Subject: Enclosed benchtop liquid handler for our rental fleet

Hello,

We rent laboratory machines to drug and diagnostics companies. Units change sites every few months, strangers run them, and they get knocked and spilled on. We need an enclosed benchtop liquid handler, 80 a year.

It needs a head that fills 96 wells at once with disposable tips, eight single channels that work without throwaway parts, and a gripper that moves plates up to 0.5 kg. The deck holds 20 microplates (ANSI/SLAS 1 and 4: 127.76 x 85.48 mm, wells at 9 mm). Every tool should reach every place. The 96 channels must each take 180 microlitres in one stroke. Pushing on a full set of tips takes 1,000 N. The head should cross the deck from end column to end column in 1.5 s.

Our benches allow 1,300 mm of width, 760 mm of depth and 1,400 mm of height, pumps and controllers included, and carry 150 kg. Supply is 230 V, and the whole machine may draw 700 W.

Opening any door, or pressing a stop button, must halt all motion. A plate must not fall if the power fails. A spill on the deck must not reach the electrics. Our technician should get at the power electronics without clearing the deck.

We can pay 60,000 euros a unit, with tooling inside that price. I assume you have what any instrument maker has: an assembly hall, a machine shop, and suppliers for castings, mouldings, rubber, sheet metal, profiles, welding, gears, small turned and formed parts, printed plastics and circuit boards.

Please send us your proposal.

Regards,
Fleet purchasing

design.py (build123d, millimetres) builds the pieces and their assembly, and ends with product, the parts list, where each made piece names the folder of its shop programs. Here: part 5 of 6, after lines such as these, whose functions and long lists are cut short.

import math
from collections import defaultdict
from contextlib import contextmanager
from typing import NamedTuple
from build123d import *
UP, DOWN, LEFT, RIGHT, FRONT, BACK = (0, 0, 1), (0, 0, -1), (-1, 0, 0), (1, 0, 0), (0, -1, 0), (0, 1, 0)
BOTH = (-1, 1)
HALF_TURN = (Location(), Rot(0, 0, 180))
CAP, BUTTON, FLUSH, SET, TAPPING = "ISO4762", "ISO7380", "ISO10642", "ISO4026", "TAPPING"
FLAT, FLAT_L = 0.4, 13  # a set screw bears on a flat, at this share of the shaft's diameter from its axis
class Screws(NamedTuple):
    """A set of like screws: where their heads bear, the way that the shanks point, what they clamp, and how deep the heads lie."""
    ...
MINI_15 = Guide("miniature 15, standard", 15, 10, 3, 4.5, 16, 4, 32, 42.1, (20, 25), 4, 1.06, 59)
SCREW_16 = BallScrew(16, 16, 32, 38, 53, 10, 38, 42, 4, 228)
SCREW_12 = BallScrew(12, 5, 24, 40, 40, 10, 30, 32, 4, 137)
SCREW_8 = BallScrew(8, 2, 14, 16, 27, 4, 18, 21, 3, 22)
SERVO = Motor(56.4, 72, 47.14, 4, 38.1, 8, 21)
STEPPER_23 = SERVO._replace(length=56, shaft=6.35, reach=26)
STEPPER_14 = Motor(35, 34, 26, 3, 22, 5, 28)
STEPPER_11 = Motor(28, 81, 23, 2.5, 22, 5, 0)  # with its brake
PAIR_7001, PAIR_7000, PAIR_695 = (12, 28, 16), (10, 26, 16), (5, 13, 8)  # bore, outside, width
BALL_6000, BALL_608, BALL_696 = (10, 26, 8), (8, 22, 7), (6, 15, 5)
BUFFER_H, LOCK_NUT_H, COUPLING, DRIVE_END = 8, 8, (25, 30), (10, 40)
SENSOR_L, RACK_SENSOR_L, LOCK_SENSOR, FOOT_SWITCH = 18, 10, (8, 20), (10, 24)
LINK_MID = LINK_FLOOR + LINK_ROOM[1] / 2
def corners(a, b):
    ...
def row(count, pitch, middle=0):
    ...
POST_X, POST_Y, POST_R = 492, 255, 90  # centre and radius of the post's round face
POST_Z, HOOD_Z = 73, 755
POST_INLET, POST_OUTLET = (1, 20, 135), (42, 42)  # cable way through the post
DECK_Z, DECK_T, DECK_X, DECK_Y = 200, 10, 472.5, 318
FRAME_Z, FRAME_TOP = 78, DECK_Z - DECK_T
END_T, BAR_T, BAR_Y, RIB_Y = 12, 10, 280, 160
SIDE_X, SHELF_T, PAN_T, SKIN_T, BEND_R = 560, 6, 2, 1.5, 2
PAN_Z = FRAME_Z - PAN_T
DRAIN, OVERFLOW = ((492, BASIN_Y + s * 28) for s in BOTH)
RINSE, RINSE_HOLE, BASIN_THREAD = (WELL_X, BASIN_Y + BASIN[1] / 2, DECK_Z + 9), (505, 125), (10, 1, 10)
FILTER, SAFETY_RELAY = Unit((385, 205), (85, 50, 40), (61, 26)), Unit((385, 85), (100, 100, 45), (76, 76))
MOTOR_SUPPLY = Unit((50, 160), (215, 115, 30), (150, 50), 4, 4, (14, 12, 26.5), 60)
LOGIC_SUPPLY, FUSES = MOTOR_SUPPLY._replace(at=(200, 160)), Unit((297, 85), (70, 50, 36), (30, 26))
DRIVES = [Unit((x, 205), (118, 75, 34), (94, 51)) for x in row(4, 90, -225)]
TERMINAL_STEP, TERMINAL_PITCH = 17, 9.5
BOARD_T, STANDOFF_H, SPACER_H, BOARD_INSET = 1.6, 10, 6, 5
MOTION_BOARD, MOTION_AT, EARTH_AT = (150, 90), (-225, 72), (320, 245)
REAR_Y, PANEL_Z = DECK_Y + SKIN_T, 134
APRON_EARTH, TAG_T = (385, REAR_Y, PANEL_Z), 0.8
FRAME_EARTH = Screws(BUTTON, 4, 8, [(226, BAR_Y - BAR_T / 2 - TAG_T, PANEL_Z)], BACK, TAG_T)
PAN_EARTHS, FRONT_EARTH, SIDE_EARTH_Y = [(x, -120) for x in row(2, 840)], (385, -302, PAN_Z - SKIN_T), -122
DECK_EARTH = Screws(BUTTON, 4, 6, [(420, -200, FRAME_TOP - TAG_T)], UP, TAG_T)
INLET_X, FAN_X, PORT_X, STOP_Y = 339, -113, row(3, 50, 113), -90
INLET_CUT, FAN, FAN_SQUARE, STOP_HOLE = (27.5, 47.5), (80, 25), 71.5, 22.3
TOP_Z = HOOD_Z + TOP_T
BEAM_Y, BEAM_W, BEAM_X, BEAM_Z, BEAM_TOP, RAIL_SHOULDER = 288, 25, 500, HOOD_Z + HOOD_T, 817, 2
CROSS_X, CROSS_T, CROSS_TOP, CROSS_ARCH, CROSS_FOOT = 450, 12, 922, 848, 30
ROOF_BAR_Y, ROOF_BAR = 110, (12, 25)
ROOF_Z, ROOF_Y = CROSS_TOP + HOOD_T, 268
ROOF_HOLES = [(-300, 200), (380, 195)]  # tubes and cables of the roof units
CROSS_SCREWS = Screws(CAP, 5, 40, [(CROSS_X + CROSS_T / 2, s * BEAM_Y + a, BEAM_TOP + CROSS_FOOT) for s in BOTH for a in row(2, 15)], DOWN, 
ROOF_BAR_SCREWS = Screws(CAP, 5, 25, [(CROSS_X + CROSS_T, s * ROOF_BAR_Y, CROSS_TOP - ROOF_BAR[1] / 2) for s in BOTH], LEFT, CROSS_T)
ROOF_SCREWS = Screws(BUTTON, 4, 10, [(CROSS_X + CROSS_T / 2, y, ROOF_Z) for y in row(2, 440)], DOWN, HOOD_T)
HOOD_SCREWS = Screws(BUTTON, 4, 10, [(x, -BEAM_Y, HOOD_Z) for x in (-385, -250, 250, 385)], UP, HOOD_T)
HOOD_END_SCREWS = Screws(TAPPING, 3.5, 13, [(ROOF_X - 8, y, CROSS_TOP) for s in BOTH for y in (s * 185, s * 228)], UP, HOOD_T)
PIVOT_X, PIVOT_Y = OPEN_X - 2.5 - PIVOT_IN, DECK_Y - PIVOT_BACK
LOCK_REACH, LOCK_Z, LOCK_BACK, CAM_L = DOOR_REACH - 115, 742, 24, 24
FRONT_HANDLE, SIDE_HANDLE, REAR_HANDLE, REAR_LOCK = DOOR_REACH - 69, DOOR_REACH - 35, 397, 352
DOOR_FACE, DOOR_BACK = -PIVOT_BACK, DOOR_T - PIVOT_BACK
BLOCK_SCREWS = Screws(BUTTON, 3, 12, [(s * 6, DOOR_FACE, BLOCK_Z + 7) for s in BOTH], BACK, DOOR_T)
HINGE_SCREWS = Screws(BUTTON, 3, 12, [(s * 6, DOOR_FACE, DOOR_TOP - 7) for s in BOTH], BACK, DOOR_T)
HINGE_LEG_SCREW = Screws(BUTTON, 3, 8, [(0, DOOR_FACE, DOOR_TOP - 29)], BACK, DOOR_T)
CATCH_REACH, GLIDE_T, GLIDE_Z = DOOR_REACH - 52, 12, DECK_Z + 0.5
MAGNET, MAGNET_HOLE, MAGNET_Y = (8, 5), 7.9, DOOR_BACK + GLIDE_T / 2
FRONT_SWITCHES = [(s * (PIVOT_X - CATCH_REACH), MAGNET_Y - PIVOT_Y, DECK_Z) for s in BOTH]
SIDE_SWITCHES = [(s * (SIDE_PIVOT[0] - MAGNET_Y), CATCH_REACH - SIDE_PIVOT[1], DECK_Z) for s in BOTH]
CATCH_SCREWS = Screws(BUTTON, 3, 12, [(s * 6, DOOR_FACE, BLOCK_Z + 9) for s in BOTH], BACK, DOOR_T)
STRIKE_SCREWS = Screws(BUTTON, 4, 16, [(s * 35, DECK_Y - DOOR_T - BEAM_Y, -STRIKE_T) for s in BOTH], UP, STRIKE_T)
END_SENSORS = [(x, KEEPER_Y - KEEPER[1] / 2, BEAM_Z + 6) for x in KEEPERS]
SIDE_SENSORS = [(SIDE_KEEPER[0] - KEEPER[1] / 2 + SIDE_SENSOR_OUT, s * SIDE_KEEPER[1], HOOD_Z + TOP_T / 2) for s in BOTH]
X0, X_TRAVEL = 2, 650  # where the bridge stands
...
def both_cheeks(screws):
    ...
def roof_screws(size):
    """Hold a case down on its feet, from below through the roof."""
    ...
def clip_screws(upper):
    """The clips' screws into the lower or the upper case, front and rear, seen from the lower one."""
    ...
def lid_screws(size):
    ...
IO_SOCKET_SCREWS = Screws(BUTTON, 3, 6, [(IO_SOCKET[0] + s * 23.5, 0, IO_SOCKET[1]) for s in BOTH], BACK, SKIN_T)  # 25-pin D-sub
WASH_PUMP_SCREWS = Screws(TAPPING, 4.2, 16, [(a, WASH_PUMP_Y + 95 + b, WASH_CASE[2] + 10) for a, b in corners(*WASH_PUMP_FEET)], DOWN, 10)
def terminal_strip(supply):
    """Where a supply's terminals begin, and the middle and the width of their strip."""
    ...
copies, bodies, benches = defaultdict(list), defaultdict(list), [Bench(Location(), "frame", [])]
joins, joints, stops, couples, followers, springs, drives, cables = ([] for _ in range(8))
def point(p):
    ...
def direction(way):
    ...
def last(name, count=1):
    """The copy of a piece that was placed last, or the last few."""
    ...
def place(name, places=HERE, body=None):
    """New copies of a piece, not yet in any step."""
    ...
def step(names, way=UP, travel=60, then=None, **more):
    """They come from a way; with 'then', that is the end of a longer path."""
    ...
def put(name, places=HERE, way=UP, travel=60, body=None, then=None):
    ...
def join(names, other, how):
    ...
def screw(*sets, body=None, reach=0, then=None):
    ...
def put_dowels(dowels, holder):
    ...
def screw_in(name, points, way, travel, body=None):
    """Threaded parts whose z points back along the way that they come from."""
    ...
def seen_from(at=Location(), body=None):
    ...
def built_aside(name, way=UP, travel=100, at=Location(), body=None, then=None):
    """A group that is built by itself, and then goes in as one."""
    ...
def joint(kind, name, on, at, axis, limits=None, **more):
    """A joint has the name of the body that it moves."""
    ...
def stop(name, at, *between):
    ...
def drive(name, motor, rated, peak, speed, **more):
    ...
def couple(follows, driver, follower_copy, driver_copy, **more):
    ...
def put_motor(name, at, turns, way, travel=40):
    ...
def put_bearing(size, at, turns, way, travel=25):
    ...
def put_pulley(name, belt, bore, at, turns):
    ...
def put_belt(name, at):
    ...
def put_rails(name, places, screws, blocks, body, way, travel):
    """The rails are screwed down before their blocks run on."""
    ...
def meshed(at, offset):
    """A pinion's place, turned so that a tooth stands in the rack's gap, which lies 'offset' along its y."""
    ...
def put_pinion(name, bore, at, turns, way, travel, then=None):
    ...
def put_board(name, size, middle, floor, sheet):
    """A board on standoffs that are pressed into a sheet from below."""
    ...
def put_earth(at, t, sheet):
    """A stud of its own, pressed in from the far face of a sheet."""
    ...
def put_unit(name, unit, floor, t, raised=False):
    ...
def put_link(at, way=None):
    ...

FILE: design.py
def build_head():
    """The 96 channels: two ball screws, turned by one belt, move the plunger plate."""
    screws = [(s * HEAD_SCREW_X, 0) for s in BOTH]
    turning = [f"head screw {side}" for side in ("left", "right")]
    put("Syringe block")
    mandrels = put("Mandrel", [Pos(x, y, 0) for x, y in CHANNELS], DOWN, 10)
    join(mandrels, "Syringe block-1", "glue")  # a removable thread sealant makes each airtight
    seals = put("Plunger seal", [Pos(x, y, BARREL_TOP - SEAL_SEAT[1] / 2) for x, y in CHANNELS], UP, 5)
    join(seals, "Syringe block-1", "press")  # each ring is 0.3 larger than its seat
    put("Seal plate")
    seal_screws = screw(SEAL_SCREWS)
    for x, y in STRIPPER_COLUMNS:
        spring = put("Stripper spring", Pos(x, y, SPRING_Z), UP, 20)[0]
        springs.append({"copy": spring, "from": ["Z", point((x, y, SPRING_Z))], "to": ["stripper", point((x, y, SPRING_Z + STRIP_SPRING[2]))]})
    put("Column", [Pos(x, y, STRIPPER_TOP) for x, y in STRIPPER_COLUMNS], UP, 80, "stripper")
    put("Stripper", way=DOWN, body="stripper")
    screw(STRIPPER_SCREWS, body="stripper")
    with built_aside("plungers", body="plungers"):
        put("Retainer")
        put("Plunger", [Pos(x, y, DRIVE_PLATE_Z) for x, y in CHANNELS])
        put("Plunger plate")
        screw(RETAINER_SCREWS)
        for (x, y), body in zip(screws, turning):
            step(place("Head ball screw", Pos(x, y, 0), body) + place("Head ball nut", Pos(x, y, DRIVE_PLATE_TOP) * Rot(0, 0, 90)))
        screw(HEAD_NUT_SCREWS)
        with seen_from(body="Z"):  # the inner rings are pressed on here; the outer ones slide into their seats with retaining compound
            for k, ((x, y), body) in enumerate(zip(screws, turning), 1):
                for z, way, host in ((BARREL_TOP - BALL_696[2], DOWN, "Syringe block-1"), (MOTOR_PLATE_Z, UP, "Motor plate-1")):
                    put_bearing(696, Pos(x, y, z), body, way, 30)
                    join([last("Bearing 696 inner ring")], f"Head ball screw-{k}", "press")
                    join([last("Bearing 696 outer ring")], host, "glue")
    with built_aside("head drive"):
        put("Motor plate")
        put_motor("Head motor", Pos(0, HEAD_MOTOR_Y, MOTOR_PLATE_Z), "head motor", DOWN)
        screw(HEAD_MOTOR_SCREWS)
        for s, side in zip(BOTH, ("left", "right")):
            at = Pos(s * IDLER_AT[0], IDLER_AT[1], HEAD_TOP)
            step(place("Idler stud", at) + place("Idler", at, f"idler {side}"), UP, 12)
            joint("hinge", f"idler {side}", "Z", at.position, UP)
    with built_aside("head back", BACK):
        put("Head back")
        put_dowels(HEAD_DOWELS, "Head back-1")
        screw_in("Sensor", [shifted(HEAD_SENSOR, BACK, SENSOR_L)], BACK, 20)
    screw(BARREL_SCREWS, MOTOR_PLATE_SCREWS)
    top_stop = screw(HEAD_STOP)
    put_pulley("Head motor pulley", HEAD_BELT, STEPPER_23.shaft, (0, HEAD_MOTOR_Y, HEAD_TOP), "head motor")
    for k, ((x, y), body) in enumerate(zip(screws, turning), 1):
        put_pulley("Head screw pulley", HEAD_BELT, BALL_696[0], (x, y, HEAD_TOP), body)
        joint("hinge", body, "Z", (x, y, BARREL_TOP), UP)
        couple(body, "plungers", f"Head ball screw-{k}", f"Head ball nut-{k}", ratio=-360 / SCREW_8.lead, unit=True)
    put_belt("Head belt", Pos(0, 0, HEAD_TOP))
    joint("slide", "plungers", "Z", (0, 0, DRIVE_PLATE_Z), UP, (-STRIP, STROKE))
    joint("slide", "stripper", "Z", (*STRIPPER_COLUMNS[0], BARREL_Z), UP, (-STRIP, 0))
    joint("hinge", "head motor", "Z", (0, HEAD_MOTOR_Y, MOTOR_PLATE_Z), UP)
    couple("head motor", turning[0], "Head motor pulley-1", "Head screw pulley-1", belt="Head belt-1")
    for k, side in enumerate(("left", "right"), 1):
        couple(f"idler {side}", "head motor", f"Idler-{k}", "Head motor pulley-1", belt="Head belt-1", crossed=True)
    followers.append({"joint": "stripper", "between": ["Column-1", "Plunger plate-1"], "toward": 1})
    stop("plungers", -STRIP, "Retainer-1", seal_screws[0])
    stop("plungers", STROKE, "Plunger plate-1", top_stop[0])
    drive("plungers", "Head motor", 400, 600, 20)  # the current is limited to what the 696 bearings bear


def build_channels():
    """Eight needles, each on a rack with a gear motor of its own."""
    put("Lift frame")
    for k, (y, web, z, s) in enumerate(zip(LIFT_ROWS, LIFT_WEBS, LIFT_LEVELS, LIFT_SIDES), 1):
        ahead, turns = (0, -s, 0), f"channel pinion {k}"
        at = meshed(along((LIFT_X, y + s * PINION_FACE / 2, z), ahead, RIGHT), s * (RACK_Z + RACK_TEETH_FROM - z))
        step(place("Channel motor", along((LIFT_X, web, z), ahead, LEFT)) + place("Channel motor shaft", at * Pos(0, 0, -1), turns), (0, s, 0), 110)
        screw(NOSE_SCREWS._replace(heads=[NOSE_SCREWS.heads[k - 1]]))
        put_pinion("Pinion", PINION_BORE, at, turns, ahead, LIFT_MOTOR[3], (30, 0, 0))
        joint("slide", f"channel {k}", "Z", (RACK_X, y, RACK_Z), UP, (-LIFT_TRAVEL, 0))
        joint("hinge", turns, "Z", (LIFT_X, y, z), FRONT)
        couple(turns, f"channel {k}", last("Pinion"), f"Rack-{k}", ratio=math.degrees(1 / PINION_R))
        stop(f"channel {k}", 0, f"Rack flag-{k}", "Lower guide-1")
        stop(f"channel {k}", -LIFT_TRAVEL, f"Rack fitting-{k}", "Upper guide-1")
        drive(f"channel {k}", "Channel motor", 15, 20, 100)
    with built_aside("racks", RIGHT, 30):
        put("Lower guide", Pos(0, 0, RACK_Z))
        screw_in("Rack sensor", [(RACK_SENSOR_X, y, RACK_SENSOR_TOP) for y in LIFT_ROWS], UP, 12)
        each = lambda name, z: [copy for k, y in enumerate(LIFT_ROWS, 1) for copy in place(name, Pos(RACK_X, y, z), f"channel {k}")]
        step(each("Rack", RACK_Z))
        put("Upper guide", Pos(0, 0, LIFT_Z[1]), UP, 130)
        step(each("Rack flag", RACK_Z), DOWN, 10)
        step(each("Needle", RACK_Z - FLAG_T), DOWN, 10)
        step(each("Rack fitting", RACK_Z + RACK_L), UP, 10)
    for dowels in GUIDE_DOWELS:
        put_dowels(dowels, "Lift frame-1")
    screw(UPPER_GUIDE_SCREWS, LOWER_GUIDE_SCREWS)


def build_gripper():
    """One pinion moves both jaws, and without power a spring holds a plate with 9 N."""
    names = ("jaws", "rear jaw")
    put("Gripper body")
    at = meshed(Pos(0, 0, -JAW_MOTOR[3]), JAW_TEETH_FROM)
    put_motor("Jaw motor", at * along((0, 0, JAW_MOTOR[3]), DOWN, RIGHT), "jaw pinion", UP)
    put_pinion("Jaw pinion", JAW_BORE, at, "jaw pinion", DOWN, 20)
    put("Gripper arm", GRIP_AT.inverse())
    screw(GRIP_BODY_SCREWS)
    put("Lift nut", GRIP_AT.inverse() * Pos(GRIP_X, GRIP_SCREW_Y, ARM_TOP), UP, 15)
    for k, (turn, body) in enumerate(zip(HALF_TURN, names)):
        with seen_from(turn):
            put_rails("Jaw", JAW_RAILS[:1], JAW_RAIL_SCREWS._replace(heads=JAW_RAIL_SCREWS.heads[:2]), [JAW_BLOCK - JAW_RAIL_Y], body, FRONT, 50)
            for end, head in zip(JAW_RANGE, screw(JAW_STOPS)):
                stop(body, end, last("Jaw block"), head)
            with built_aside(body, DOWN, 40, body=body):
                put("Jaw")
                put("Finger", way=FRONT)
                screw(FINGER_SCREWS, SPRING_POST)
                join(put("Finger pad", way=BACK, travel=10), last("Finger"), "glue")  # silicone adhesive
            screw(JAW_SCREWS, body=body)
            joint("slide", body, "gripper lift", (JAW_RAIL[0], JAW_BLOCK, 0), BACK, JAW_RANGE)
    z, reach = JAW_TOP - JAW_T - SPRING_POST.grip / 2, JAW_SPRING[2] / 2
    put("Jaw spring", along((0, -reach, z), BACK), RIGHT, 40)
    springs.append({"copy": "Jaw spring-1", "from": [names[0], point((0, -reach, z))], "to": [names[1], point((0, reach, z))]})
    joint("hinge", "jaw pinion", "gripper lift", (0, 0, 0), UP)
    couple("jaw pinion", names[0], "Jaw pinion-1", "Jaw-1", ratio=math.degrees(1 / PINION_R))
    couple(names[1], "jaw pinion", "Jaw-2", "Jaw pinion-1", ratio=math.radians(PINION_R))
    drive(names[0], "Jaw motor", 40, 60, 30)  # for both jaws together


def build_slide():
    """All that rises and falls with Z."""
    with built_aside("slide", FRONT):
        put("Slide")
        put_dowels(SLIDE_PINS, "Slide-1")
        screw_in("Sensor", [shifted(GRIP_SENSOR, BACK, SENSOR_L)], BACK, 20)
    screw(Z_BLOCK_SCREWS, Z_LINK_SCREWS)
    put_rails("Gripper", GRIP_RAILS, GRIP_RAIL_SCREWS, [GRIP_BLOCK_Z - GRIP_RAIL[1]], "gripper lift", UP, 50)
    stop("gripper lift", -GRIP_TRAVEL, "Gripper block-1", screw(GRIP_STOP)[0])
    with built_aside("gripper", FRONT, at=GRIP_AT, body="gripper lift"):
        build_gripper()
    screw(ARM_SCREWS, body="gripper lift")
    with built_aside("gripper drive", UP, 140):
        put("Lift bracket")
        put_motor("Lift motor", along((GRIP_X, GRIP_SCREW_Y, LIFT_BRACKET_Z[1]), DOWN, RIGHT), "lift screw", UP, 140)
        screw(GRIP_MOTOR_SCREWS)
    screw(LIFT_BRACKET_SCREWS)
    joint("slide", "gripper lift", "Z", (GRIP_X, SLIDE_Y, GRIP_BLOCK_Z), UP, (-GRIP_TRAVEL, 0))
    joint("hinge", "lift screw", "Z", (GRIP_X, GRIP_SCREW_Y, LIFT_BRACKET_Z[1]), UP)
    couple("lift screw", "gripper lift", "Lift motor shaft-1", "Lift nut-1", ratio=-360 / GRIP_LEAD, unit=True)
    stop("gripper lift", 0, "Lift nut-1", "Lift bracket-1")
    drive("gripper lift", "Lift motor", 35, 70, 100, brake=True)
    put("Board holder", way=LEFT)
    screw(HOLDER_SCREWS)
    screw_in("Spacer", [(HOLDER_X, y, z) for _, y, z in GRIP_BOARD_SCREWS.heads], LEFT, 10)
    put("Gripper board", along(GRIP_BOARD_AT, LEFT, FRONT), LEFT)
    screw(GRIP_BOARD_SCREWS)
    with built_aside("head", FRONT, at=HEAD_AT):
        build_head()
    screw(moved(HEAD_SCREWS, HEAD_AT), moved(HEAD_FOOT_SCREWS, HEAD_AT))
    with built_aside("channels", RIGHT):
        build_channels()
    screw(LIFT_SCREWS)
    spots = board_holes(HEAD_BOARD, HEAD_BOARD_AT)
    screw_in("Spacer", [(x, SLIDE_Y, z) for x, z in spots], FRONT, 10)
    put("Head board", along((HEAD_BOARD_AT[0], SLIDE_Y - SPACER_H, HEAD_BOARD_AT[1]), FRONT, RIGHT), FRONT)
    screw(Screws(BUTTON, 3, 6, [(x, SLIDE_Y - SPACER_H - BOARD_T, z) for x, z in spots], BACK, BOARD_T))
    with built_aside("manifold", FRONT):
        put("Manifold")
        screw_in("Channel valve", [(x, VALVE_Y, MANIFOLD_Z[1]) for x in VALVES], UP, 15)
        screw_in("Manifold fitting", [(x, MANIFOLD_Y, INLET_Z) for x in VALVES], FRONT, 10)
        screw_in("Manifold fitting", [(x, VALVE_Y, MANIFOLD_Z[0]) for x in VALVES], DOWN, 10)
    screw(MANIFOLD_SCREWS)
    put("Head plug")
    screw(HEAD_PLUG_SCREW)


def build_z_unit():
    """The back plate with the Z drive; a belt joins the motor to the screw."""
    at, motor = along((Z_X, Z_Y, Z_SHOULDER), DOWN, RIGHT), (Z_X + Z_CENTRES, Z_Y)
    put("Back plate")
    for dowels in (Z_RAIL_PINS, Z_DRIVE_DOWELS, Z_END_DOWEL):
        put_dowels(dowels, "Back plate-1")
    put_rails("Z", Z_RAILS, Z_RAIL_SCREWS, [z - Z_RAIL_AT for z in Z_BLOCKS], "Z", DOWN, 320)
    screw_in("Sensor", [shifted(Z_SENSOR, BACK, SENSOR_L - 5)], BACK, 20)
    with built_aside("Z screw", BACK):
        step(place("Z ball screw", at, "Z screw") + place("Z ball nut", along((Z_X, Z_Y, Z_NUT), DOWN, RIGHT), "Z"))
        put("Z nut block", way=DOWN, travel=200, body="Z")
        screw(Z_NUT_SCREWS, body="Z")
        for end, z, way in zip(Z_RANGE, (Z_NUT - Z_NUT_BLOCK[1], Z_NUT), (DOWN, UP)):
            stop("Z", end, screw_in("Buffer", [(Z_X, BACK_Y + BACK_T / 2, z)], way, 10, "Z")[0], "Back plate-1")
        with built_aside("Z bearings"):
            put("Z drive block")
            put_bearing(7000, Pos(Z_X, Z_Y, Z_SHOULDER), "Z screw", DOWN)
            put("Z cap", way=DOWN)
            screw(Z_CAP_SCREWS)
        screw_in("Lock nut M10", [(Z_X, Z_Y, Z_SHOULDER + PAIR_7000[2])], UP, 35, "Z screw")
        put_bearing(608, Pos(Z_X, Z_Y, Z_END - BALL_608[2]), "Z screw", DOWN)
        join(["Bearing 608 inner ring-1"], "Z ball screw-1", "press")
        put("Z end block", way=DOWN)
    screw(Z_DRIVE_SCREWS, Z_END_SCREWS)
    put_motor("Z servo", Pos(*motor, Z_TOP - Z_SHELF_T), "Z motor", DOWN)
    screw(Z_MOTOR_SCREWS)
    for spot, body in (((Z_X, Z_Y), "Z screw"), (motor, "Z motor")):
        put_pulley("Z pulley", Z_BELT, 8, (*spot, Z_TOP), body)
        joint("hinge", body, "Y", (*spot, Z_SHOULDER), UP)
    put_belt("Z belt", Pos(Z_X, Z_Y, Z_TOP))
    joint("slide", "Z", "Y", (Z_X, SLIDE_BACK, sum(Z_BLOCKS) / 2), UP, Z_RANGE)
    couple("Z screw", "Z", "Z ball screw-1", "Z ball nut-1", ratio=-360 / SCREW_12.lead, unit=True)
    couple("Z motor", "Z screw", "Z pulley-2", "Z pulley-1", belt="Z belt-1")
    drive("Z", "Z servo", 1000, 1500, 150, brake=True)  # the current is limited to what the belt bears
    with seen_from(body="Z"):
        build_slide()
    put("Cheek", way=RIGHT)
    put("Cheek left", way=LEFT)
    screw(*both_cheeks(BACK_SCREWS))
    for spot, cheek in zip(CHEEK_DOWELS.spots, ("Cheek left-1", "Cheek-1")):
        put_dowels(CHEEK_DOWELS._replace(spots=[spot]), cheek)


def build_screw(axis, at, nut_at, length):
    """The ball screw of X or Y, with its nut block, its fixed bearings and the floating one."""
    turns = f"{axis} screw"
    step(place(f"{axis} ball screw", at * Rot(0, 0, 90), turns) + place(f"{axis} ball nut", nut_at, axis))
    with seen_from(nut_at, axis):
        put("Nut block", travel=550)
        screw(NUT_SCREWS_16)
    with seen_from(at):
        with built_aside(f"{axis} bearings", DOWN):
            put(f"{axis} housing")
            put_bearing(7001, Pos(0, 0, -PAIR_7001[2]), turns, UP)
            put("Bearing cap")
            screw(CAP_SCREWS_16)
        screw_in("Lock nut M12", [(0, 0, -PAIR_7001[2])], DOWN, 60, turns)
        put_bearing(6000, Pos(0, 0, length), turns, UP)
        join([last("Bearing 6000 inner ring")], f"{axis} ball screw-1", "press")
    couple(turns, axis, f"{axis} ball screw-1", f"{axis} ball nut-1", ratio=-360 / SCREW_16.lead, unit=True)

def build_servo(axis, screws):
    """The coupling is set on the motor first, and on the screw through the housing's hole."""
    turns, low = f"{axis} screw", 7 - HOUSING_L
    with built_aside(f"{axis} servo", DOWN, 60):
        put_motor("Servo", Pos(0, 0, -HOUSING_L) * Rot(0, 0, 90), turns, UP)
        put("Coupling", Pos(0, 0, low), body=turns)
        screw(Screws(SET, 4, 6, [(0, FLAT * SERVO.shaft + 6, low + 5)], FRONT, 0), body=turns)
    screw(screws)
    screw(Screws(SET, 4, 6, [(0, FLAT * DRIVE_END[0] + 6, low + COUPLING[1] - 5)], FRONT, 0), body=turns, reach=20)
    drive(axis, "Servo", 210, 630, 500)


def build_bridge():
    put("Bridge")
    for dowels in (BRIDGE_PINS, Y_RAIL_PINS):
        put_dowels(dowels, "Bridge-1")
    put_rails("Y", Y_RAILS, Y_RAIL_SCREWS, Y_BLOCKS, "Y", FRONT, 220)
    with built_aside("carriage", DOWN, body="Y"):
        put("Carriage")
        put_dowels(CARRIAGE_PINS, "Carriage-1")
    screw(Y_BLOCK_SCREWS, body="Y")
    with built_aside("Y screw"):
        build_screw("Y", Y_DRIVE, Y_NUT_AT, Y_SHOULDER - Y_END)
        stop("Y", Y_RANGE[1], "Y ball nut-1", screw_in("Gantry buffer", [(X0 + x, Y_SHOULDER - CAP_T, Y_AXIS_Z) for x in Y_BUFFERS], FRONT, 10)[0])
        with built_aside("Y end", FRONT):
            put("Y end block")
            stop("Y", Y_RANGE[0], last("Nut block"), screw_in("Gantry buffer", [(X0 + x, Y_END, Y_AXIS_Z) for x in Y_BUFFERS], BACK, 10)[0])
            screw_in("Sensor", [shifted(Y_SENSOR, FRONT, SENSOR_BACK)], FRONT, 20)
        with seen_from(Y_DRIVE):
            build_servo("Y", Y_MOTOR_SCREWS)
    screw(moved(HOUSING_SCREWS, Y_DRIVE), Y_END_SCREWS)
    screw(moved(NUT_BLOCK_SCREWS, Y_NUT_AT), body="Y")
    joint("slide", "Y", "X", (X0, sum(Y_BLOCKS) / 2, BRIDGE_Z), BACK, Y_RANGE)
    joint("hinge", "Y screw", "X", (X0, Y_SHOULDER, Y_AXIS_Z), BACK)
    with built_aside("Z unit", DOWN, body="Y"):
        build_z_unit()
    screw(CHEEK_SCREWS, body="Y")
    put("Y chain bracket", body="Y")
    screw(Y_BRACKET_SCREWS, body="Y")
    with built_aside("Y chain tray"):
        put("Y chain tray")
        put_link(Y_LINKS[0])
    screw(Y_TRAY_SCREWS)
    with seen_from(body="Y"):
        put_link(Y_LINKS[1], UP)


def build_gantry():
    with built_aside("bridge", UP, 600, body="X"):
        build_bridge()
    screw(X_BLOCK_SCREWS, body="X")
    with built_aside("X screw"):
        build_screw("X", X_DRIVE, X_NUT_AT, CROSS_X - X_SHOULDER)
        for name, s, end in zip(("Motor cross plate", "Cross plate"), BOTH, X_RANGE):
            put(name, way=(s, 0, 0), travel=150)
            stop("X", end, "Bridge-1", screw_in("Gantry buffer", [(s * CROSS_X, y, BRIDGE_MID) for y in X_BUFFERS], (-s, 0, 0), 10)[0])
        screw_in("Sensor", [shifted(X_SENSOR, LEFT, SENSOR_BACK)], LEFT, 20)
        with seen_from(X_DRIVE):
            build_servo("X", X_MOTOR_SCREWS)
    screw(moved(CROSS_SCREWS, *HALF_TURN))
    screw(moved(NUT_BLOCK_SCREWS, X_NUT_AT), body="X")
    joint("slide", "X", "frame", (X0, 0, BEAM_TOP), RIGHT, X_RANGE)
    joint("hinge", "X screw", "frame", (X_SHOULDER, 0, X_AXIS_Z), RIGHT)
    with built_aside("X chain tray"):
        put("X chain tray")
        put_link(X_LINKS[0])
    screw(X_TRAY_SCREWS, X_TRAY_SCREWS._replace(heads=[(-x, y, z) for x, y, z in X_TRAY_SCREWS.heads], way=LEFT))
    with built_aside("X chain bracket", body="X"):
        put("X chain bracket")
        put_link(X_LINKS[1])
    screw(X_BRACKET_SCREWS, body="X")
    with built_aside("cover", FRONT, 200, body="Y"):
        put("Cover")
        join(put("Skirt", way=BACK, travel=160), "Cover-1", "weld")
        put("Cover rib", way=FRONT)
        screw(COVER_RIB_SCREWS)
    screw(*both_cheeks(COVER_SCREWS), body="Y")


def build_hood():
    put("Roof bar", [Pos(0, s * ROOF_BAR_Y, 0) for s in BOTH])
    for turn in HALF_TURN:
        screw(moved(ROOF_BAR_SCREWS, turn))
    with built_aside("roof"):
        put("Roof tray")
        join(put("Roof grommet", [Pos(x, y, ROOF_Z) for x, y in ROOF_HOLES], UP, 10), "Roof tray-1", "snap")
        build_roof_cases()
    screw(moved(ROOF_SCREWS, *HALF_TURN))
    for turn, end, side in zip(HALF_TURN, END_STRIKES, SIDE_STRIKES):
        with seen_from(turn):
            put("Hood panel", way=FRONT, travel=80)
            screw(HOOD_SCREWS)
        for at in (end, side):
            put("Door strike", at, DOWN, 20)
            screw(moved(STRIKE_SCREWS, at))
    put("Hood end", HALF_TURN, UP, 220)
    for turn in HALF_TURN:
        with seen_from(turn):
            for head in HOOD_END_SCREWS.heads:
                screw(HOOD_END_SCREWS._replace(heads=[head]), reach=10, then=(0, -head[1] + math.copysign(80, head[1]), 0))


def put_lock(name, x, unlocked=0):
    """A cam lock, turned so far from where its cam stands in the slot above."""
    at = along((x, DOOR_FACE, LOCK_Z), FRONT, RIGHT)
    step(place("Lock barrel", at) + place("Lock plug", at * Rot(0, 0, unlocked), name), FRONT, 30)
    put("Lock nut", along((x, DOOR_BACK, LOCK_Z), BACK, RIGHT), BACK, 25)
    joint("hinge", name, benches[-1].body, at.position, FRONT, (-unlocked, 90 - unlocked), holds_by=[last("Lock barrel"), last("Lock plug")])
    return at * Rot(0, 0, unlocked)


def put_handles(*spots):
    put("Handle", [Pos(x, 0, 0) for x in spots], FRONT, 20)
    screw(*map(handle_screws, spots))


def put_pivot(x, body=None):
    put("Pivot washer", Pos(x, 0, DECK_Z), UP, 10)
    put("Pivot block", Pos(x, 0, 0), UP, 20, body)
    screw_in("Pivot screw", [(x, 0, DECK_Z)], UP, 30)


def build_doors():
    """The hinges go in first, so that each leaf is screwed to them from outside."""
    pivots = row(2, 2 * PIVOT_X)
    with seen_from(REAR_AT):
        for x in pivots:
            put_pivot(x)
        with built_aside("rear panel", FRONT):
            put("Rear panel")
            put_handles(*row(2, 2 * REAR_HANDLE))
            locks = {f"rear lock {k}": put_lock(f"rear lock {k}", x) for k, x in enumerate(row(2, 2 * REAR_LOCK), 1)}
        screw(moved(BLOCK_SCREWS, *[Pos(x, 0, 0) for x in pivots]))
        for name, at in locks.items():
            put("Lock cam", at, DOWN, 60, name)
    doors = zip(("right side door", "left side door", "left front door", "right front door"), SIDE_DOORS + FRONT_DOORS, (2, 4, 1, 1))
    for name, (at, hand), strike in doors:
        piece, handle, wide_open = ("Front door", FRONT_HANDLE, FRONT_SWING) if "front" in name else ("Side door", SIDE_HANDLE, SIDE_SWING)
        lock = name.replace("door", "lock")
        with seen_from(at):
            put_pivot(0, name)
            put("Top hinge", way=DOWN, travel=20, body=name)
            screw_in("Pivot screw", [(0, 0, HOOD_Z)], DOWN, 50)
            with built_aside(name, FRONT, body=name):
                put(piece, Location() if hand > 0 else Pos(0, DOOR_FACE + DOOR_BACK, 0) * Rot(0, 0, 180))
                glide = put("Door glide", Pos(hand * CATCH_REACH, 0, 0), BACK, 20)[0]
                join(put("Door magnet", Pos(hand * CATCH_REACH, MAGNET_Y, GLIDE_Z), DOWN, 10), glide, "press")
                screw(moved(CATCH_SCREWS, Pos(hand * CATCH_REACH, 0, 0)))
                put_handles(hand * handle)
                put("Lock cam", put_lock(lock, hand * LOCK_REACH, 90), BACK, 30, lock)
            screw(BLOCK_SCREWS, HINGE_SCREWS, HINGE_LEG_SCREW, body=name)
            joint("hinge", name, "frame", (0, 0, DECK_Z), (0, 0, -hand), (0, wide_open), holds_by="hand")
            stop(name, 0, last(piece), f"Door strike-{strike}")
            stop(name, wide_open, last(piece), "Post left-1" if "right" in name else "Post-2")


def build_pump(k):
    """A syringe pump: a belt and a lead screw move the sled, and a gear motor turns the valve."""
    sled, turns, motor, valve = (f"{name} {k}" for name in ("syringe", "pump screw", "pump motor", "valve"))
    low, top, rear = PUMP_SHELF
    put("Pump face")
    put("Pump shelf", way=BACK)
    screw(PUMP_SHELF_SCREWS)
    put_rails("Pump", PUMP_RAILS, PUMP_RAIL_SCREWS, [SYRINGE_STROKE / 2], sled, DOWN, 70)
    with built_aside(f"sled {k}", BACK, 110, body=sled):
        put("Pump sled")
        put("Pump nut", Pos(*PUMP_SCREW, SLED_Z + SLED_H / 2), UP, 20)
    screw(SLED_SCREWS, body=sled)
    put_bearing(695, Pos(*PUMP_SCREW, top - PAIR_695[2]), turns, UP)
    join([last("Bearing 695 outer ring")], last("Pump shelf"), "glue")  # retaining compound
    join(put("Pump lead screw", Pos(*PUMP_SCREW, 0), DOWN, 95, turns), last("Bearing 695 inner ring"), "press")
    put_motor("Pump motor", Pos(*PUMP_MOTOR, low), motor, DOWN)
    screw(PUMP_MOTOR_SCREWS)
    screw_in("Sensor", [(*PUMP_SENSOR, SLED_Z + SLED_H / 2 + 2 + SENSOR_L)], UP, 30)
    for spot, body in ((PUMP_SCREW, turns), (PUMP_MOTOR, motor)):
        put_pulley("Pump pulley", HEAD_BELT, 5, (*spot, top), body)
        joint("hinge", body, "frame", (*spot, top), UP)
    put_belt("Pump belt", Pos(0, 0, top))
    with built_aside(f"valve {k}", UP, 30):
        step(place("Pump valve") + place("Valve plug", body=valve))
        at = Pos(0, SYRINGE_Y, 0)
        step(place("Syringe nut", at) + place("Syringe barrel", at) + place("Syringe plunger", at, sled), DOWN, 10)
        x, z = polar(VALVE_D / 2, 45)
        screw_in("Valve fitting", [(x, SYRINGE_Y, VALVE_Z + z)], Vector(x, 0, z).normalized(), 10)
    put_motor("Valve motor", along((0, PUMP_WALL, VALVE_Z), FRONT, RIGHT), valve, BACK, 20)
    screw(VALVE_SCREWS)
    screw_in("Thumb screw", [(0, SYRINGE_Y - 9, SLED_Z)], FRONT, 10, sled)
    put("Pump board", along((0, rear, low + 6), BACK, LEFT), BACK)
    screw(PUMP_BOARD_SCREWS)
    joint("slide", sled, "frame", (PUMP_RAIL_X, PUMP_WALL, SLED_Z), UP, (-SYRINGE_STROKE, 0))
    joint("hinge", valve, "frame", (0, 0, VALVE_Z), BACK, (0, 135))
    couple(turns, sled, last("Pump lead screw"), last("Pump nut"), ratio=-360 / PUMP_LEAD, unit=True)
    couple(motor, turns, *last("Pump pulley", 2)[::-1], belt=last("Pump belt"))
    for end in (-SYRINGE_STROKE, 0):
        stop(sled, end, last("Pump sled"), last("Pump face"))
    drive(sled, "Pump motor", 80, 100, 30)  # the current is limited to what the rail block bears
    drive(valve, "Valve motor", 0.2, 0.2, 400)


def close_case(name, size, stands_on, mains=True):
    w, d, _ = size
    tray = last(f"{name} tray")
    join(put("Case grommet", along((CASE_GROMMET[0], d, CASE_GROMMET[1]), BACK), BACK, 10), tray, "snap")
    with built_aside(f"{name} lid", UP, 160):
        lid = put(f"{name} lid")[0]
        if mains:
            put_earth(along(LID_EARTH, LEFT), SKIN_T, lid)
    screw(*lid_screws(size))
    feet = put("Case foot", [Pos(x, d / 2 + y, 0) for x, y in corners(w - 50, d - 80)], DOWN, 10)
    join(feet, tray, "glue")  # self-adhesive
    join(feet, stands_on, "rests")


def put_controller(name, size, raised=False):
    tray = put(f"{name} tray")[0]
    put_board("Controller board", CASE_BOARD, CASE_BOARD_AT, 0, tray)
    put_earth(Pos(*CASE_EARTH_AT), SKIN_T, tray)
    put_unit("Case supply", CASE_SUPPLY, 0, SKIN_T, raised)
    join(put("Case inlet", along((CASE_INLET[0], size[1], CASE_INLET[1]), BACK, LEFT), BACK, 30), tray, "snap")


def build_roof_cases():
    """The two cases that stand on the roof tray are screwed to it from below, before it goes onto the machine."""
    put("Roof ring", [at * Pos(x, y, 0) for size, at in ON_ROOF for x, y, _ in roof_screws(size).heads], UP, 10)
    with built_aside("pump bank", at=BANK_AT):
        put("Bank tray")
        for k, at in enumerate(PUMPS, 1):
            with built_aside(f"pump {k}", BACK, 45, at, then=(0, 0, 160)):
                build_pump(k)
        screw(moved(PUMP_FOOT_SCREWS, *PUMPS))
        put("Fan", along(shifted(BANK_FAN, FRONT, SKIN_T), FRONT, RIGHT), UP, 130)
        screw(fan_screws(*BANK_FAN))
        close_case("Bank", BANK, "Roof tray-1", mains=False)
    with built_aside("IO controller", at=IO_AT):
        put_controller("IO", IO_CASE)
        join(put("Rocker switch", along((IO_SWITCH[0], 0, IO_SWITCH[1]), FRONT, RIGHT), FRONT, 30), "IO tray-1", "snap")
        screw_in("Lamp", [(IO_LAMP[0], 0, IO_LAMP[1])], FRONT, 15)
        screw_in("Lamp nut", [(IO_LAMP[0], SKIN_T, IO_LAMP[1])], BACK, 15)
        put("IO socket", along((IO_SOCKET[0], SKIN_T, IO_SOCKET[1]), FRONT, RIGHT), BACK, 15)
        screw(IO_SOCKET_SCREWS)
        screw_in("Round socket", [(x, 0, IO_ROW_Z) for x in IO_PORTS], FRONT, 15)
        screw_in("Socket nut", [(x, SKIN_T, IO_ROW_Z) for x in IO_PORTS], BACK, 15)
        close_case("IO", IO_CASE, "Roof tray-1")
    screw(*(moved(roof_screws(size), at) for size, at in ON_ROOF))


def build_roof_units():
    """The wash controller stands on the IO controller, and clips tie the two together."""
    with built_aside("wash controller", at=WASH_AT):
        put_controller("Wash", WASH_CASE, raised=True)
        put_unit("Wash valves", WASH_VALVES, 0, SKIN_T)
        put_unit("Vacuum pump", VACUUM_PUMP, 0, SKIN_T)
        put_unit("Pump contactor", PUMP_CONTACTOR, 0, SKIN_T, raised=True)
        screw_in("Intake filter", [INTAKE], UP, 10)
        screw_in("Exhaust barb", [EXHAUST], UP, 10)
        for ports, way, inward in (([(x, 0, WASH_PORT_Z) for x in WASH_PORTS], FRONT, BACK), ([EXHAUST_PORT], BACK, FRONT)):
            screw_in("Panel coupling", ports, way, 30)
            screw_in("Panel nut", [shifted(port, inward, SKIN_T) for port in ports], inward, 25)
        with built_aside("partition", UP, 130):
            put("Wash partition")
            join(screw_in("Partition grommet", [(PARTITION[0] - SKIN_T / 2, *PARTITION_GROMMET)], LEFT, 6), "Wash partition-1", "snap")
        screw(PARTITION_SCREWS)
        close_case("Wash", WASH_CASE, "IO lid-1")
        screw(LEDGE_SCREWS)
        at = along((0, WASH_PUMP_Y, WASH_CASE[2] + WASH_PUMP_RISE), FRONT, RIGHT)
        with built_aside("wash pump"):  # it is bought assembled
            put("Wash pump base")
            put("Wash pump motor", at, FRONT, 130)
            with seen_from(at):
                put("Wash pump head")
                screw_in("Wash pump bolt", [(x, y, -6) for x, y in WASH_PUMP_BOLTS], UP, 45)
                screw_in("Wash pump screw", WASH_SWITCH_SCREWS, UP, 10)
                for s in BOTH:
                    screw_in("Wash pump barb", [(s * (WASH_PUMP_D / 2 + 1), 0, -4)], (s, 0, 0), 15)
        screw(WASH_PUMP_SCREWS)
        join(put("Hose clip", at * along((WASH_PUMP_D / 2 + 8, 0, -4), RIGHT, DOWN), RIGHT, 20), last("Wash pump barb"), "clamp")
    with seen_from(IO_AT):
        for y, way in ((-SKIN_T, FRONT), (IO_CASE[1], BACK)):
            put("Case clip", [Pos(x, y, IO_CASE[2]) for x in CLIP_X], way, 40)
        screw(*clip_screws(0), *clip_screws(1))



TUBE, HOSE, EARTH = "white plastic", "#e9e9ee plastic", "green plastic"
FREE = ""  # no body carries the corner: the cable hangs there
JUNCTION = (-440, 220, POST_INLET[2])  # where the leads in the base join the loom


def cable(d, *route, finish="black rubber", r=None):
    """A route lists corners, and before them the body that carries them; each corner is rounded."""
    body, spots = benches[-1].body, []
    for item in route:
        if isinstance(item, str):
            body = item
        else:
            spots.append((body, Vector(item)))
    legs = [b - a for (_, a), (_, b) in zip(spots, spots[1:])]
    room = [leg.length / (1 if k in (0, len(legs) - 1) else 2) for k, leg in enumerate(legs)]
    through = [(*spots[0], legs[0])]
    for k, (body, corner) in enumerate(spots[1:-1]):
        cut = min(r or 4 * d, room[k], room[k + 1])
        through += [(body, corner - legs[k].normalized() * cut, legs[k]), (body, corner + legs[k + 1].normalized() * cut, legs[k + 1])]
    through.append((*spots[-1], legs[-1]))
    through = [spot for spot in through if spot[0] != FREE]
    through = [spot for spot, following in zip(through, [*through[1:], None]) if not following or (following[1] - spot[1]).length > 1]
    cables.append({"d": d, "finish": finish, "through": [[body, point(p), direction(way.normalized())] for body, p, way in through]})


def twin(d, *route):
    """Two leads side by side."""
    for s in BOTH:
        cable(d, *(shifted(corner, RIGHT, s * d / 2) for corner in route))


def terminal(unit, k, floor=FRAME_Z):
    """The way out of one of a unit's terminals: straight up, or on a supply first forward under the cover."""
    (x, y), (length, _, h) = unit.at, unit.size
    if not unit.vents:
        return [(row(unit.terminals, TERMINAL_PITCH, x)[k], y + (TERMINAL_STEP - length) / 2, floor + h / 2)]
    return [(row(unit.terminals, TERMINAL_PITCH, x + terminal_strip(unit)[1])[k], y - length / 2 + out, floor + h - 10.5) for out in (3, -18)]


def arch(d, start, end, z, *between, **more):
    """Out of one terminal, up, across at a height, and down into another."""
    cable(d, *start, (*start[-1][:2], z), *[(x, y, z) for x, y in between], (*end[-1][:2], z), *end[::-1], **more)


def lay_base_cables():
    board = lambda x, y: [(MOTION_AT[0] + x, MOTION_AT[1] + y, PAN_Z + STANDOFF_H + BOARD_T)]
    up = lambda way, z: [*way, (*way[-1][:2], z)]
    inlet, (x, y), tag = (INLET_X, REAR_Y - 24, PANEL_Z), EARTH_AT, FRAME_Z + TAG_T
    cable(5, inlet, (INLET_X, 230, PANEL_Z), *up(terminal(FILTER, 0), PANEL_Z + 10)[::-1])
    cable(2.5, shifted(inlet, DOWN, 12), (INLET_X, y, PANEL_Z - 12), (x + 5, y, tag), finish=EARTH)
    cable(2.5, (x, y + 5, tag), (x, y + 5, 115), (APRON_EARTH[0], 262, 125), (APRON_EARTH[0], 300, PANEL_Z - 5), (APRON_EARTH[0], DECK_Y - TAG_T, PANEL_Z - 5), finish=EARTH)
    cable(2.5, (x - 5, y, tag), (x - 5, y, 120), (FRAME_EARTH.heads[0][0], 258, PANEL_Z - 5), shifted(FRAME_EARTH.heads[0], DOWN, 5), finish=EARTH)
    (left, _), (right, y) = PAN_EARTHS
    for s, x in zip(BOTH, (left, right)):
        cable(2.5, (x + s * 5, y, tag), (x + s * 5, y, PANEL_Z - 5), (s * (SIDE_X - TAG_T), SIDE_EARTH_Y, PANEL_Z - 5), finish=EARTH)
    cable(2.5, (right - 5, y, tag), (right - 5, y, 150), (right - 5, DECK_EARTH.heads[0][1], 150), shifted(DECK_EARTH.heads[0], LEFT, 5), finish=EARTH)
    arch(2.5, [(right, y - 5, tag)], [(FRONT_EARTH[0], FRONT_EARTH[1] - 5, PAN_Z + TAG_T)], 115, finish=EARTH)
    arch(5, terminal(FILTER, 2), terminal(MOTOR_SUPPLY, -1), 140)
    arch(5, terminal(FILTER, 3), terminal(LOGIC_SUPPLY, -1), 130)
    arch(5, terminal(MOTOR_SUPPLY, 0), terminal(SAFETY_RELAY, 0), 178)
    for k, (amplifier, source) in enumerate(zip(DRIVES, [*DRIVES[1:], None])):
        arch(4, terminal(amplifier, 5), terminal(source, 4) if source else terminal(SAFETY_RELAY, 1), 125 if source else 165)
        arch(2, terminal(amplifier, 2), terminal(source, 0) if source else terminal(SAFETY_RELAY, 7), 120 if source else 159)
        arch(3, board(-45 + 22 * k, 37), terminal(amplifier, 3), 135 + 4 * k)
        cable(4, *up(terminal(amplifier, 1), 150), (-410, 190, 150 - 4 * k), JUNCTION)
    arch(4, terminal(LOGIC_SUPPLY, 0), board(65, -20), 130)
    arch(4, terminal(LOGIC_SUPPLY, 2), terminal(SAFETY_RELAY, 2), 150)
    arch(4, terminal(SAFETY_RELAY, 3), terminal(FUSES, 0), 135)
    for k in (1, 2, 3):
        cable(4, *up(terminal(FUSES, k), 160 + 4 * k), (250, 20, 160 + 4 * k), (-380, 20, 160 + 4 * k), (-410, 190, 152 + 4 * k), JUNCTION)
    arch(3, terminal(SAFETY_RELAY, 4), board(65, 10), 183, (300, 20), (-100, 20))
    button, guards = up(terminal(SAFETY_RELAY, 5), PANEL_Z), terminal(SAFETY_RELAY, 6)
    cable(4, *button, (button[0][0], STOP_Y, PANEL_Z), (SIDE_X - 43.5, STOP_Y, PANEL_Z))
    (left, right), tail = SIDE_SWITCHES, lambda spot: [shifted(spot, DOWN, FOOT_SWITCH[1])]
    arch(3, guards, tail(right), 145, (440, 220), (500, 220))
    for spot in FRONT_SWITCHES:
        arch(3, guards, tail(spot), 155, (113, 25), (113, -100), (spot[0], -240))
    cable(3, *up(guards, 177), (300, 26, 177), (-380, 26, 177), (-414, 190, 168), JUNCTION)
    cable(3, *up(tail(left), 145), (-500, 220, 145), JUNCTION)
    twin(1.5, *board(50, 37), (-175, 109, 155), (-150, 270, 155), (FAN_X - 37, DECK_Y - FAN[1], 155))
    for k, x in enumerate(PORT_X):
        cable(3, *board(65, 25 + 4 * k), (-160, 97 + 4 * k, 142 + 4 * k), (x, 240, 142 + 4 * k), (x, 285, PANEL_Z), (x, DECK_Y - 11, PANEL_Z))
    cable(5, *board(-65, 0), (-290, 72, 135), (-400, 150, 135), JUNCTION)


def post_way(s):
    """From the base up through a rear post, and on through the cross plate's window."""
    (a, b, z), outlet = POST_INLET, (s * (POST_X + POST_OUTLET[0]), POST_Y + POST_OUTLET[1])
    return [(s * (POST_X + a + 30), POST_Y + b + 30, z), (*outlet, 300), (*outlet, TOP_Z + 50), (s * 515, 195, X_CHAIN_Z)]

def lay_loom():
    z, (near, far), low, x = X_CHAIN_Z, X_CHAIN_Y, Y_CHAIN_Z, X0 - 102
    arm, edge, hub = Y_ARM_X - LINK_MID, Y_ARM_X + 27, (-21, -110, LOOM_Z)
    way = post_way(-1)
    start, fork, branch = (*way[2][:2], TOP_Z + 10), (-475, 195, z), (LOOM_X - 12, 68, z - 16)  # where the leads of the doors, of X and of Y branch off
    cable(14, JUNCTION, *way[:2], start)
    cable(14, start, *way[2:], fork)
    cable(14, fork, (-410, 195, z), (-330, far, z), (170, far, z), (170, near, z), "X", (x, near, z), (x, 108, z - 9), branch)
    y_chain = [(LOOM_X, 52, z - 19), (LOOM_X, 0, z - 28), (LOOM_X, LOOM_CROSSING, z - 15), (Y_CHAIN_X, LOOM_CROSSING, z - 15), (Y_CHAIN_X, -40, low), (Y_CHAIN_X, 45, low), (arm, 45, low)]
    cable(12, "X", branch, *y_chain, "Y", (arm, LOOM_Y + 15, low), (edge, LOOM_Y, low), (edge, LOOM_Y, LOOM_Z), (hub[0], LOOM_Y, LOOM_Z), hub)
    gap, rise = SLIDE_BACK + MINI_15.height / 2 - 1.5, SLIDE_Z[1] + 24
    z_loop = [(-21, -76, LOOM_Z), (-21, -76, 700), (-21, -33, 650), (-21, -33, 286), FREE, (-36, -81, 286), "Z", (-36, -81, LOOP_CROSSING), (-12, gap, LOOP_CROSSING)]
    cable(9, "Y", hub, *z_loop, (-12, gap, rise), (-12, -178, rise), (HEAD_PLUG_X - 13, -178, rise), finish="#14161f rubber", r=27)
    cable(5, fork, (-515, 140, z - 7), (-515, 70, X_AXIS_Z), (-515, SERVO.side / 2, X_AXIS_Z))
    cable(2, fork, (-500, 60, 850), shifted(X_SENSOR, LEFT, 40), shifted(X_SENSOR, LEFT, SENSOR_BACK))
    cable(5, "X", branch, (x + 15, 110, BRIDGE_TOP + 5), (x + 15, 255, BRIDGE_TOP + 5), (X0 - SERVO.side / 2, 255, BRIDGE_TOP + 5))
    tail, behind = (shifted(Y_SENSOR, FRONT, SENSOR_BACK + out) for out in (0, 16))
    cable(2, "X", branch, (branch[0], 30, Y_SENSOR[2]), (branch[0], *behind[1:]), behind, tail)
    cable(5, "Y", hub, (-8, -72, 765), (-8, -72, 725), (30, -40, 690), (94, -40, 680), (94, Z_Y + SERVO.side / 2, 680))
    cable(2, "Y", hub, (Z_SENSOR[0], -105, Z_SENSOR[2]), shifted(Z_SENSOR, BACK, SENSOR_L - 5))
    outside = LOCK_SENSOR[1] + 3.5 - END_SENSORS[0][1]
    rear, front = [(-470, outside, 790)], [(-525, 230, 795), (-525, -outside + 8, 795), (-470, -outside, 790)]
    for ahead, faces, s in ((rear, END_SENSORS[1::2], 1), (front, END_SENSORS[::2], -1)):
        for x, y, z in faces:
            cable(2, start, *ahead, (x, s * outside, 790), (x, s * outside, z), (x, s * (LOCK_SENSOR[1] - y), z))
    x, y, z = shifted(SIDE_SENSORS[1], LEFT, LOCK_SENSOR[1])
    for ahead, s in (([(-525, 230, 800)], -1), ([(-470, outside, 796), (510, outside, 796), (530, 230, 800)], 1)):
        cable(2, start, *ahead, (s * (x - 10), 170, TOP_Z + 2), (s * (x - 10), y, TOP_Z + 2), (s * (x - 10), y, z), (s * x, y, z))


def lay_head_cables():
    face, (bx, bz), low = SLIDE_Y - SPACER_H - BOARD_T, HEAD_BOARD_AT, HEAD_BOARD_AT[1] - HEAD_BOARD[1] / 2 + 6
    motor, board = (ARRAY_X, ARRAY_Y + HEAD_MOTOR_Y - SERVO.side / 2, TIP_Z + 160), (GRIP_BOARD_AT[0] - BOARD_T, GRIP_BOARD_AT[1], 462)
    sensor = Vector(shifted((HEAD_AT * Pos(HEAD_SENSOR)).position, BACK, SENSOR_L))
    with seen_from(body="Z"):
        cable(4, (HEAD_PLUG_X, -186, SLIDE_Z[1] + 4), (HEAD_PLUG_X, -186, bz + 20), (HEAD_PLUG_X, face, bz + 20))
        cable(4, (HEAD_PLUG_X, -190, SLIDE_Z[1] + 20), (HEAD_PLUG_X, -266, 670), (ARRAY_X, -266, motor[2]), motor)
        cable(2, (bx - 45, face, low), (bx - 45, -185, low), (45, -178, 580), (45, -170, 554), (45, -145, 554), (45, -145, sensor.Z), shifted(sensor, BACK, 8), sensor)
        cable(3, (bx - 58, face, low + 8), (bx - 58, -214, low + 8), (-112, -229, 640), (-112, -229, board[2]), board)
        cable(3, (GRIP_X - STEPPER_11.side / 2, GRIP_SCREW_Y, 605), (-108, GRIP_SCREW_Y, 605), (-108, -208, board[2]), shifted(board, BACK, 21))
        x, y, z = shifted(GRIP_SENSOR, BACK, SENSOR_L)
        cable(2, (x, y, z), (x, y + 5, z), (-106, y + 5, z), (-106, -198, board[2]), shifted(board, BACK, 30))
        cable(2, shifted(board, FRONT, 21), (-108, -250, board[2]), (-108, -250, 560), (GRIP_X, -250, 560), "gripper lift", (GRIP_X, ARRAY_Y - 12, 480), (GRIP_X, ARRAY_Y, GRIP_Z + JAW_WEB + JAW_MOTOR[1]))
        for k, (x, y, z, s) in enumerate(zip(VALVES, LIFT_ROWS, LIFT_LEVELS, LIFT_SIDES), 1):
            end, way_out = y + s * (PINION_FACE / 2 + 1 + LIFT_WEB + LIFT_MOTOR[1]), SLIDE_BACK + 6 if s > 0 else LIFT_Y - 5
            twin(1.2, (bx - 30 + 10 * k, face, low), (bx - 30 + 10 * k, -182, low), (LIFT_X - 2, -182, 600), (LIFT_X - 2 + k / 2, way_out, 585), (LIFT_X, way_out, z), (LIFT_X, end, z))
            beside, socket = x + (VALVES[1] - VALVES[0]) / 2, bz + 23.5
            for side, pin in zip(BOTH, (bx + 38, bx + 38 + 2 * k)):  # the common 24 V, and the valve's own switch
                way = [(x + 2 * side, VALVE_Y, MANIFOLD_Z[1] + rise) for rise in (26, 34)] + [(beside + side, -216, MANIFOLD_Z[1] + 34)]
                cable(1, *way, (beside + side, -216, socket - 4 + side), (beside + side, -186, socket - 4 + side), (pin, -180, socket), (pin, face, socket))
            cable(1.6, (-12, -168, SLIDE_Z[1] + 24), (2 * k - 20, -232, SLIDE_Z[1] + 10), (x, -232, INLET_Z), (x, MANIFOLD_Y - PORT_L, INLET_Z), finish=TUBE, r=12)  # out of the loom's sleeve
            crest, pin, groove = RACK_Z + RACK_L + 50, low + 5 + 2 * k, RACK_SENSOR_TOP + 4
            cable(1, (bx + 58, face, pin), (bx + 58, -185, pin), (LIFT_X, -185, pin), (LIFT_X, -146, 605), (RACK_SENSOR_X, -146, groove), (RACK_SENSOR_X, y, groove), (RACK_SENSOR_X, y, RACK_SENSOR_TOP))
            cable(1.6, (x, VALVE_Y, MANIFOLD_Z[0] - PORT_L), (x, VALVE_Y, 648), (120, y - 28, 648), (120, y - 28, crest), f"channel {k}", (RACK_X, y, crest), (RACK_X, y, RACK_Z + 5 - FLAG_T), finish=TUBE, r=12)


def lay_roof_lines():
    sleeve, (tubes, hoses), z = (-197, -150, 1112), ROOF_HOLES, X_CHAIN_Z
    (gx, gz), valves = CASE_GROMMET, SKIN_T + WASH_VALVES.size[2]
    for k, at in enumerate(PUMPS):
        x, rise = polar(VALVE_D / 2 + 8, 45)
        port = (BANK_AT * at * Pos(x, SYRINGE_Y, VALVE_Z + rise)).position
        crest = Vector((-215, -150, 1140) if k < 4 else (-145, -150, 1162))
        lean = port + Vector(7, 0, 9) if k in (5, 6, 7) else port + Vector(22, 0, 22)
        cable(1.8, port, lean, (0.4 * port.X + 0.6 * crest.X + 8, -205, crest.Z - 34), crest + Vector(3 * k - 10, 0, 0), sleeve, finish=TUBE, r=30)
        with seen_from(BANK_AT * at):
            rear, mid = PUMP_SHELF[2] + PUMP_BOARD_T, PUMP_SHELF[0] + 6
            twin(2, (-10, rear, mid - 36), (-10, rear + 14, mid - 36), (-10, rear + 14, 14), (-10, PUMP_MOTOR[1], 14), (-10, PUMP_MOTOR[1], PUMP_SHELF[0] - STEPPER_14.length))
            twin(2, (-10, rear, mid + 36), (-10, rear + 14, mid + 36), (-10, rear + 14, 122), (-6, 66, 122), (-6, 56, VALVE_Z), (-6, PUMP_WALL + 40, VALVE_Z))
            cable(1.5, (12, rear, mid + 36), (12, rear + 12, mid + 36), (12, rear + 12, 118), (17, 72, 118), (17, 50, 84), (PUMP_SENSOR[0], PUMP_SENSOR[1], 84), (*PUMP_SENSOR, SLED_Z + SLED_H / 2 + 2 + SENSOR_L))
            if k % 4:
                cable(3, (12 - PUMP_PITCH, rear, mid - 20), (12 - PUMP_PITCH, rear + 24, mid - 20), (-8, rear + 24, mid - 20), (-8, rear, mid - 20))
    cable(10, sleeve, (-178, -80, 1096), (-160, 0, 1060), (*tubes, 1000), (*tubes, z), (tubes[0] + 50, X_CHAIN_Y[1], z), r=36)
    grommet = lambda at, size, out, dx=0, dz=0: tuple((at * Pos(gx + dx, size[1] + out, gz + dz)).position)
    socket = lambda k, x: tuple((BANK_AT * PUMPS[k] * Pos(x, PUMP_SHELF[2] + PUMP_BOARD_T, 50)).position)
    for k, aside in ((0, -3), (4, 3)):  # each feed serves four pumps
        way_out = [grommet(BANK_AT, BANK, out, aside) for out in (-22, 60)]
        cable(4, socket(k, -8), shifted(socket(k, -8), BACK, 30), *way_out, (tubes[0] - 7, tubes[1] + aside, 980), (tubes[0] - 7, tubes[1] + aside, z), (-410, 195, z))
    fan = (BANK_AT * Pos(BANK_FAN) * Pos(37, -SKIN_T - FAN[1], -25)).position
    twin(1.5, socket(7, 12), shifted(socket(7, 12), BACK, 15), shifted(fan, FRONT, 15), fan)
    for at, size, unit in ((IO_AT, IO_CASE, "IO"), (WASH_AT, WASH_CASE, "wash")):
        board = lambda x, y: (CASE_BOARD_AT[0] + x, CASE_BOARD_AT[1] + y, STANDOFF_H + BOARD_T)
        with seen_from(at):
            floor, grommet_way = (SKIN_T, []) if unit == "IO" else (SKIN_T + SUPPLY_RISE, [(PARTITION[0] + s * 18, PARTITION_GROMMET[0]) for s in (1, -1)])
            inlet, mains, tag = (CASE_INLET[0], size[1] - 24, CASE_INLET[1]), terminal(CASE_SUPPLY, -1, floor), SKIN_T + TAG_T
            cable(2.5, shifted(inlet, DOWN, 14), (CASE_INLET[0], CASE_EARTH_AT[1], CASE_INLET[1] - 14), (CASE_EARTH_AT[0] - 5, CASE_EARTH_AT[1], tag), finish=EARTH)
            x, y, rise = shifted(LID_EARTH, DOWN, 5)
            cable(2.5, (CASE_EARTH_AT[0], CASE_EARTH_AT[1] - 5, tag), (CASE_EARTH_AT[0], CASE_EARTH_AT[1] - 5, 30), (CASE_EARTH_AT[0], y, rise), (x - tag, y, rise), finish=EARTH)
            if unit == "IO":
                arch(3, terminal(CASE_SUPPLY, 0, floor), [board(65, 10)], PARTITION_GROMMET[1])
                switch = lambda dz: (IO_SWITCH[0], 22, IO_SWITCH[1] + dz)
                cable(5, inlet, (inlet[0], 70, inlet[2] + 14), (IO_SWITCH[0], 70, IO_SWITCH[1] + 6), switch(6))
                cable(5, switch(-6), (IO_SWITCH[0], 55, IO_SWITCH[1] - 6), (*mains[1][:2], IO_SWITCH[1] - 6), *mains[::-1])
                for k, (x, y, rise) in enumerate([(IO_LAMP[0], 9, IO_LAMP[1]), (IO_SOCKET[0], 12.5, IO_SOCKET[1]), *((x, 12, IO_ROW_Z) for x in IO_PORTS)]):
                    pin = board([-60, -31, *row(8, 2, -22), *row(8, 2, 36)][k], -33)
                    twin(1, (x, y, rise), (x, 28, rise), (*pin[:2], 30 + k), pin)
            else:
                cable(5, inlet, (*mains[1][:2], inlet[2]), *mains[::-1])
                # The board is fed through the contactor, whose coil's leads come with the bus
                contact = lambda back: [shifted(terminal(PUMP_CONTACTOR, 0, floor)[0], BACK, back)]
                arch(3, terminal(CASE_SUPPLY, 0, floor), contact(5), 75)
                arch(3, contact(0), [board(65, 10)], PARTITION_GROMMET[1] + 1.3, *grommet_way)
                arch(2, contact(-5), [board(65, 20)], PARTITION_GROMMET[1] - 2, *grommet_way)
                arch(2.5, [board(40, -33)], terminal(WASH_VALVES, -1, SKIN_T), 70)
                arch(2.5, [board(20, 33)], terminal(VACUUM_PUMP, -1, SKIN_T), 62)
                # The first coupling draws the air from a waste bottle that stands outside, and the second leads the basin's drain
                # into it; the other two bring rinsing liquids. The ports of the valve block aren't drawn
                x, y, _ = INTAKE
                cable(5, (x, 24, WASH_PORT_Z), (x, 140, WASH_PORT_Z), (x, 140, 110), (x, y, 110), shifted(INTAKE, UP, INTAKE_H), finish=HOSE)
                cable(5, shifted(EXHAUST, UP, EXHAUST_H), (*EXHAUST[:2], EXHAUST_PORT[2]), shifted(EXHAUST_PORT, FRONT, 24), finish=HOSE)
                for x in WASH_PORTS[1:]:
                    cable(5, (x, 24, WASH_PORT_Z), (x, 37, WASH_PORT_Z), (x / 2 + 95, 37, 90), (x / 2 + 95, 66, 90), (x / 2 + 95, 66, valves), finish=HOSE)
                axis, y, rear = size[2] + WASH_PUMP_RISE, WASH_PUMP_Y + 4, size[1]
                cable(5, (30, 60, axis - 18), (62, 70, axis - 30), (62, 175, axis - 38), (gx + 7, rear + 25, axis - 30), (gx + 7, rear + 25, gz + 1), (gx + 7, 140, gz + 1), board(-24, 33))
                barb = WASH_PUMP_D / 2 + 23
                cable(10, (-barb, y, axis), (-185, y, axis - 10), (-185, 150, axis - 38), (gx - 4, rear + 70, axis - 38), (gx - 4, rear + 70, gz + 2), (gx - 4, 150, gz + 2), (60, 66, gz + 2), (60, 66, valves), finish=HOSE, r=90)
                cable(10, (barb, y, axis), (165, y, axis), (185, 160, axis - 36), "frame", (hoses[0] - at.position.X, rear + 60, axis - 36), (hoses[0] - at.position.X, hoses[1] - at.position.Y, -40), (hoses[0] - at.position.X, hoses[1] - at.position.Y, ROOF_Z - at.position.Z), finish=HOSE, r=90)
        behind, y = grommet(at, size, 45, 3, 7), tubes[1] + (7 if unit == "IO" else -7)
        cable(3, tuple((at * Pos(board(-65, 20))).position), grommet(at, size, -110, 3, 7), behind, (*behind[:2], ROOF_Z + 16), (tubes[0] + 7, y, ROOF_Z + 16), (tubes[0] + 7, y, z), (-410, 195, z))
    inside = [tuple((WASH_AT * Pos(x, 66, rise)).position) for x, rise in ((140, valves), (140, gz - 5), (10, gz - 5))]
    drain = [*inside, *(grommet(WASH_AT, WASH_CASE, out, 3, -5.5) for out in (-90, 60)), (hoses[0], hoses[1] + 8, 990)]
    down = post_way(1)[::-1]
    rinse = [(*RINSE_HOLE, PANEL_Z - 3.5), (*RINSE_HOLE, DECK_Z + 30), shifted(RINSE, BACK, 48), shifted(RINSE, BACK, 18)]
    sump = [(515, RIB_Y - 40, PANEL_Z + 3.5), (*DRAIN, PANEL_Z + 3.5), (*DRAIN, DECK_Z - 18)]
    for s, end in zip(BOTH, (rinse, sump)):
        lines = [shifted(p, UP if p[2] == POST_INLET[2] else BACK, 3.5 * s) for p in down]
        start = [(hoses[0], hoses[1] - 3.5, ROOF_Z)] if s < 0 else drain
        cable(6, *start, (hoses[0], hoses[1] + 3.5 * s, z), *lines, (POST_X - 12, POST_Y + 7, POST_INLET[2] + 3.5 * s), (515, RIB_Y + 30, PANEL_Z + 3.5 * s), *end, finish=HOSE)
    cable(10, (*OVERFLOW, DECK_Z - 18), (*OVERFLOW, FRAME_Z + 18), finish=HOSE)
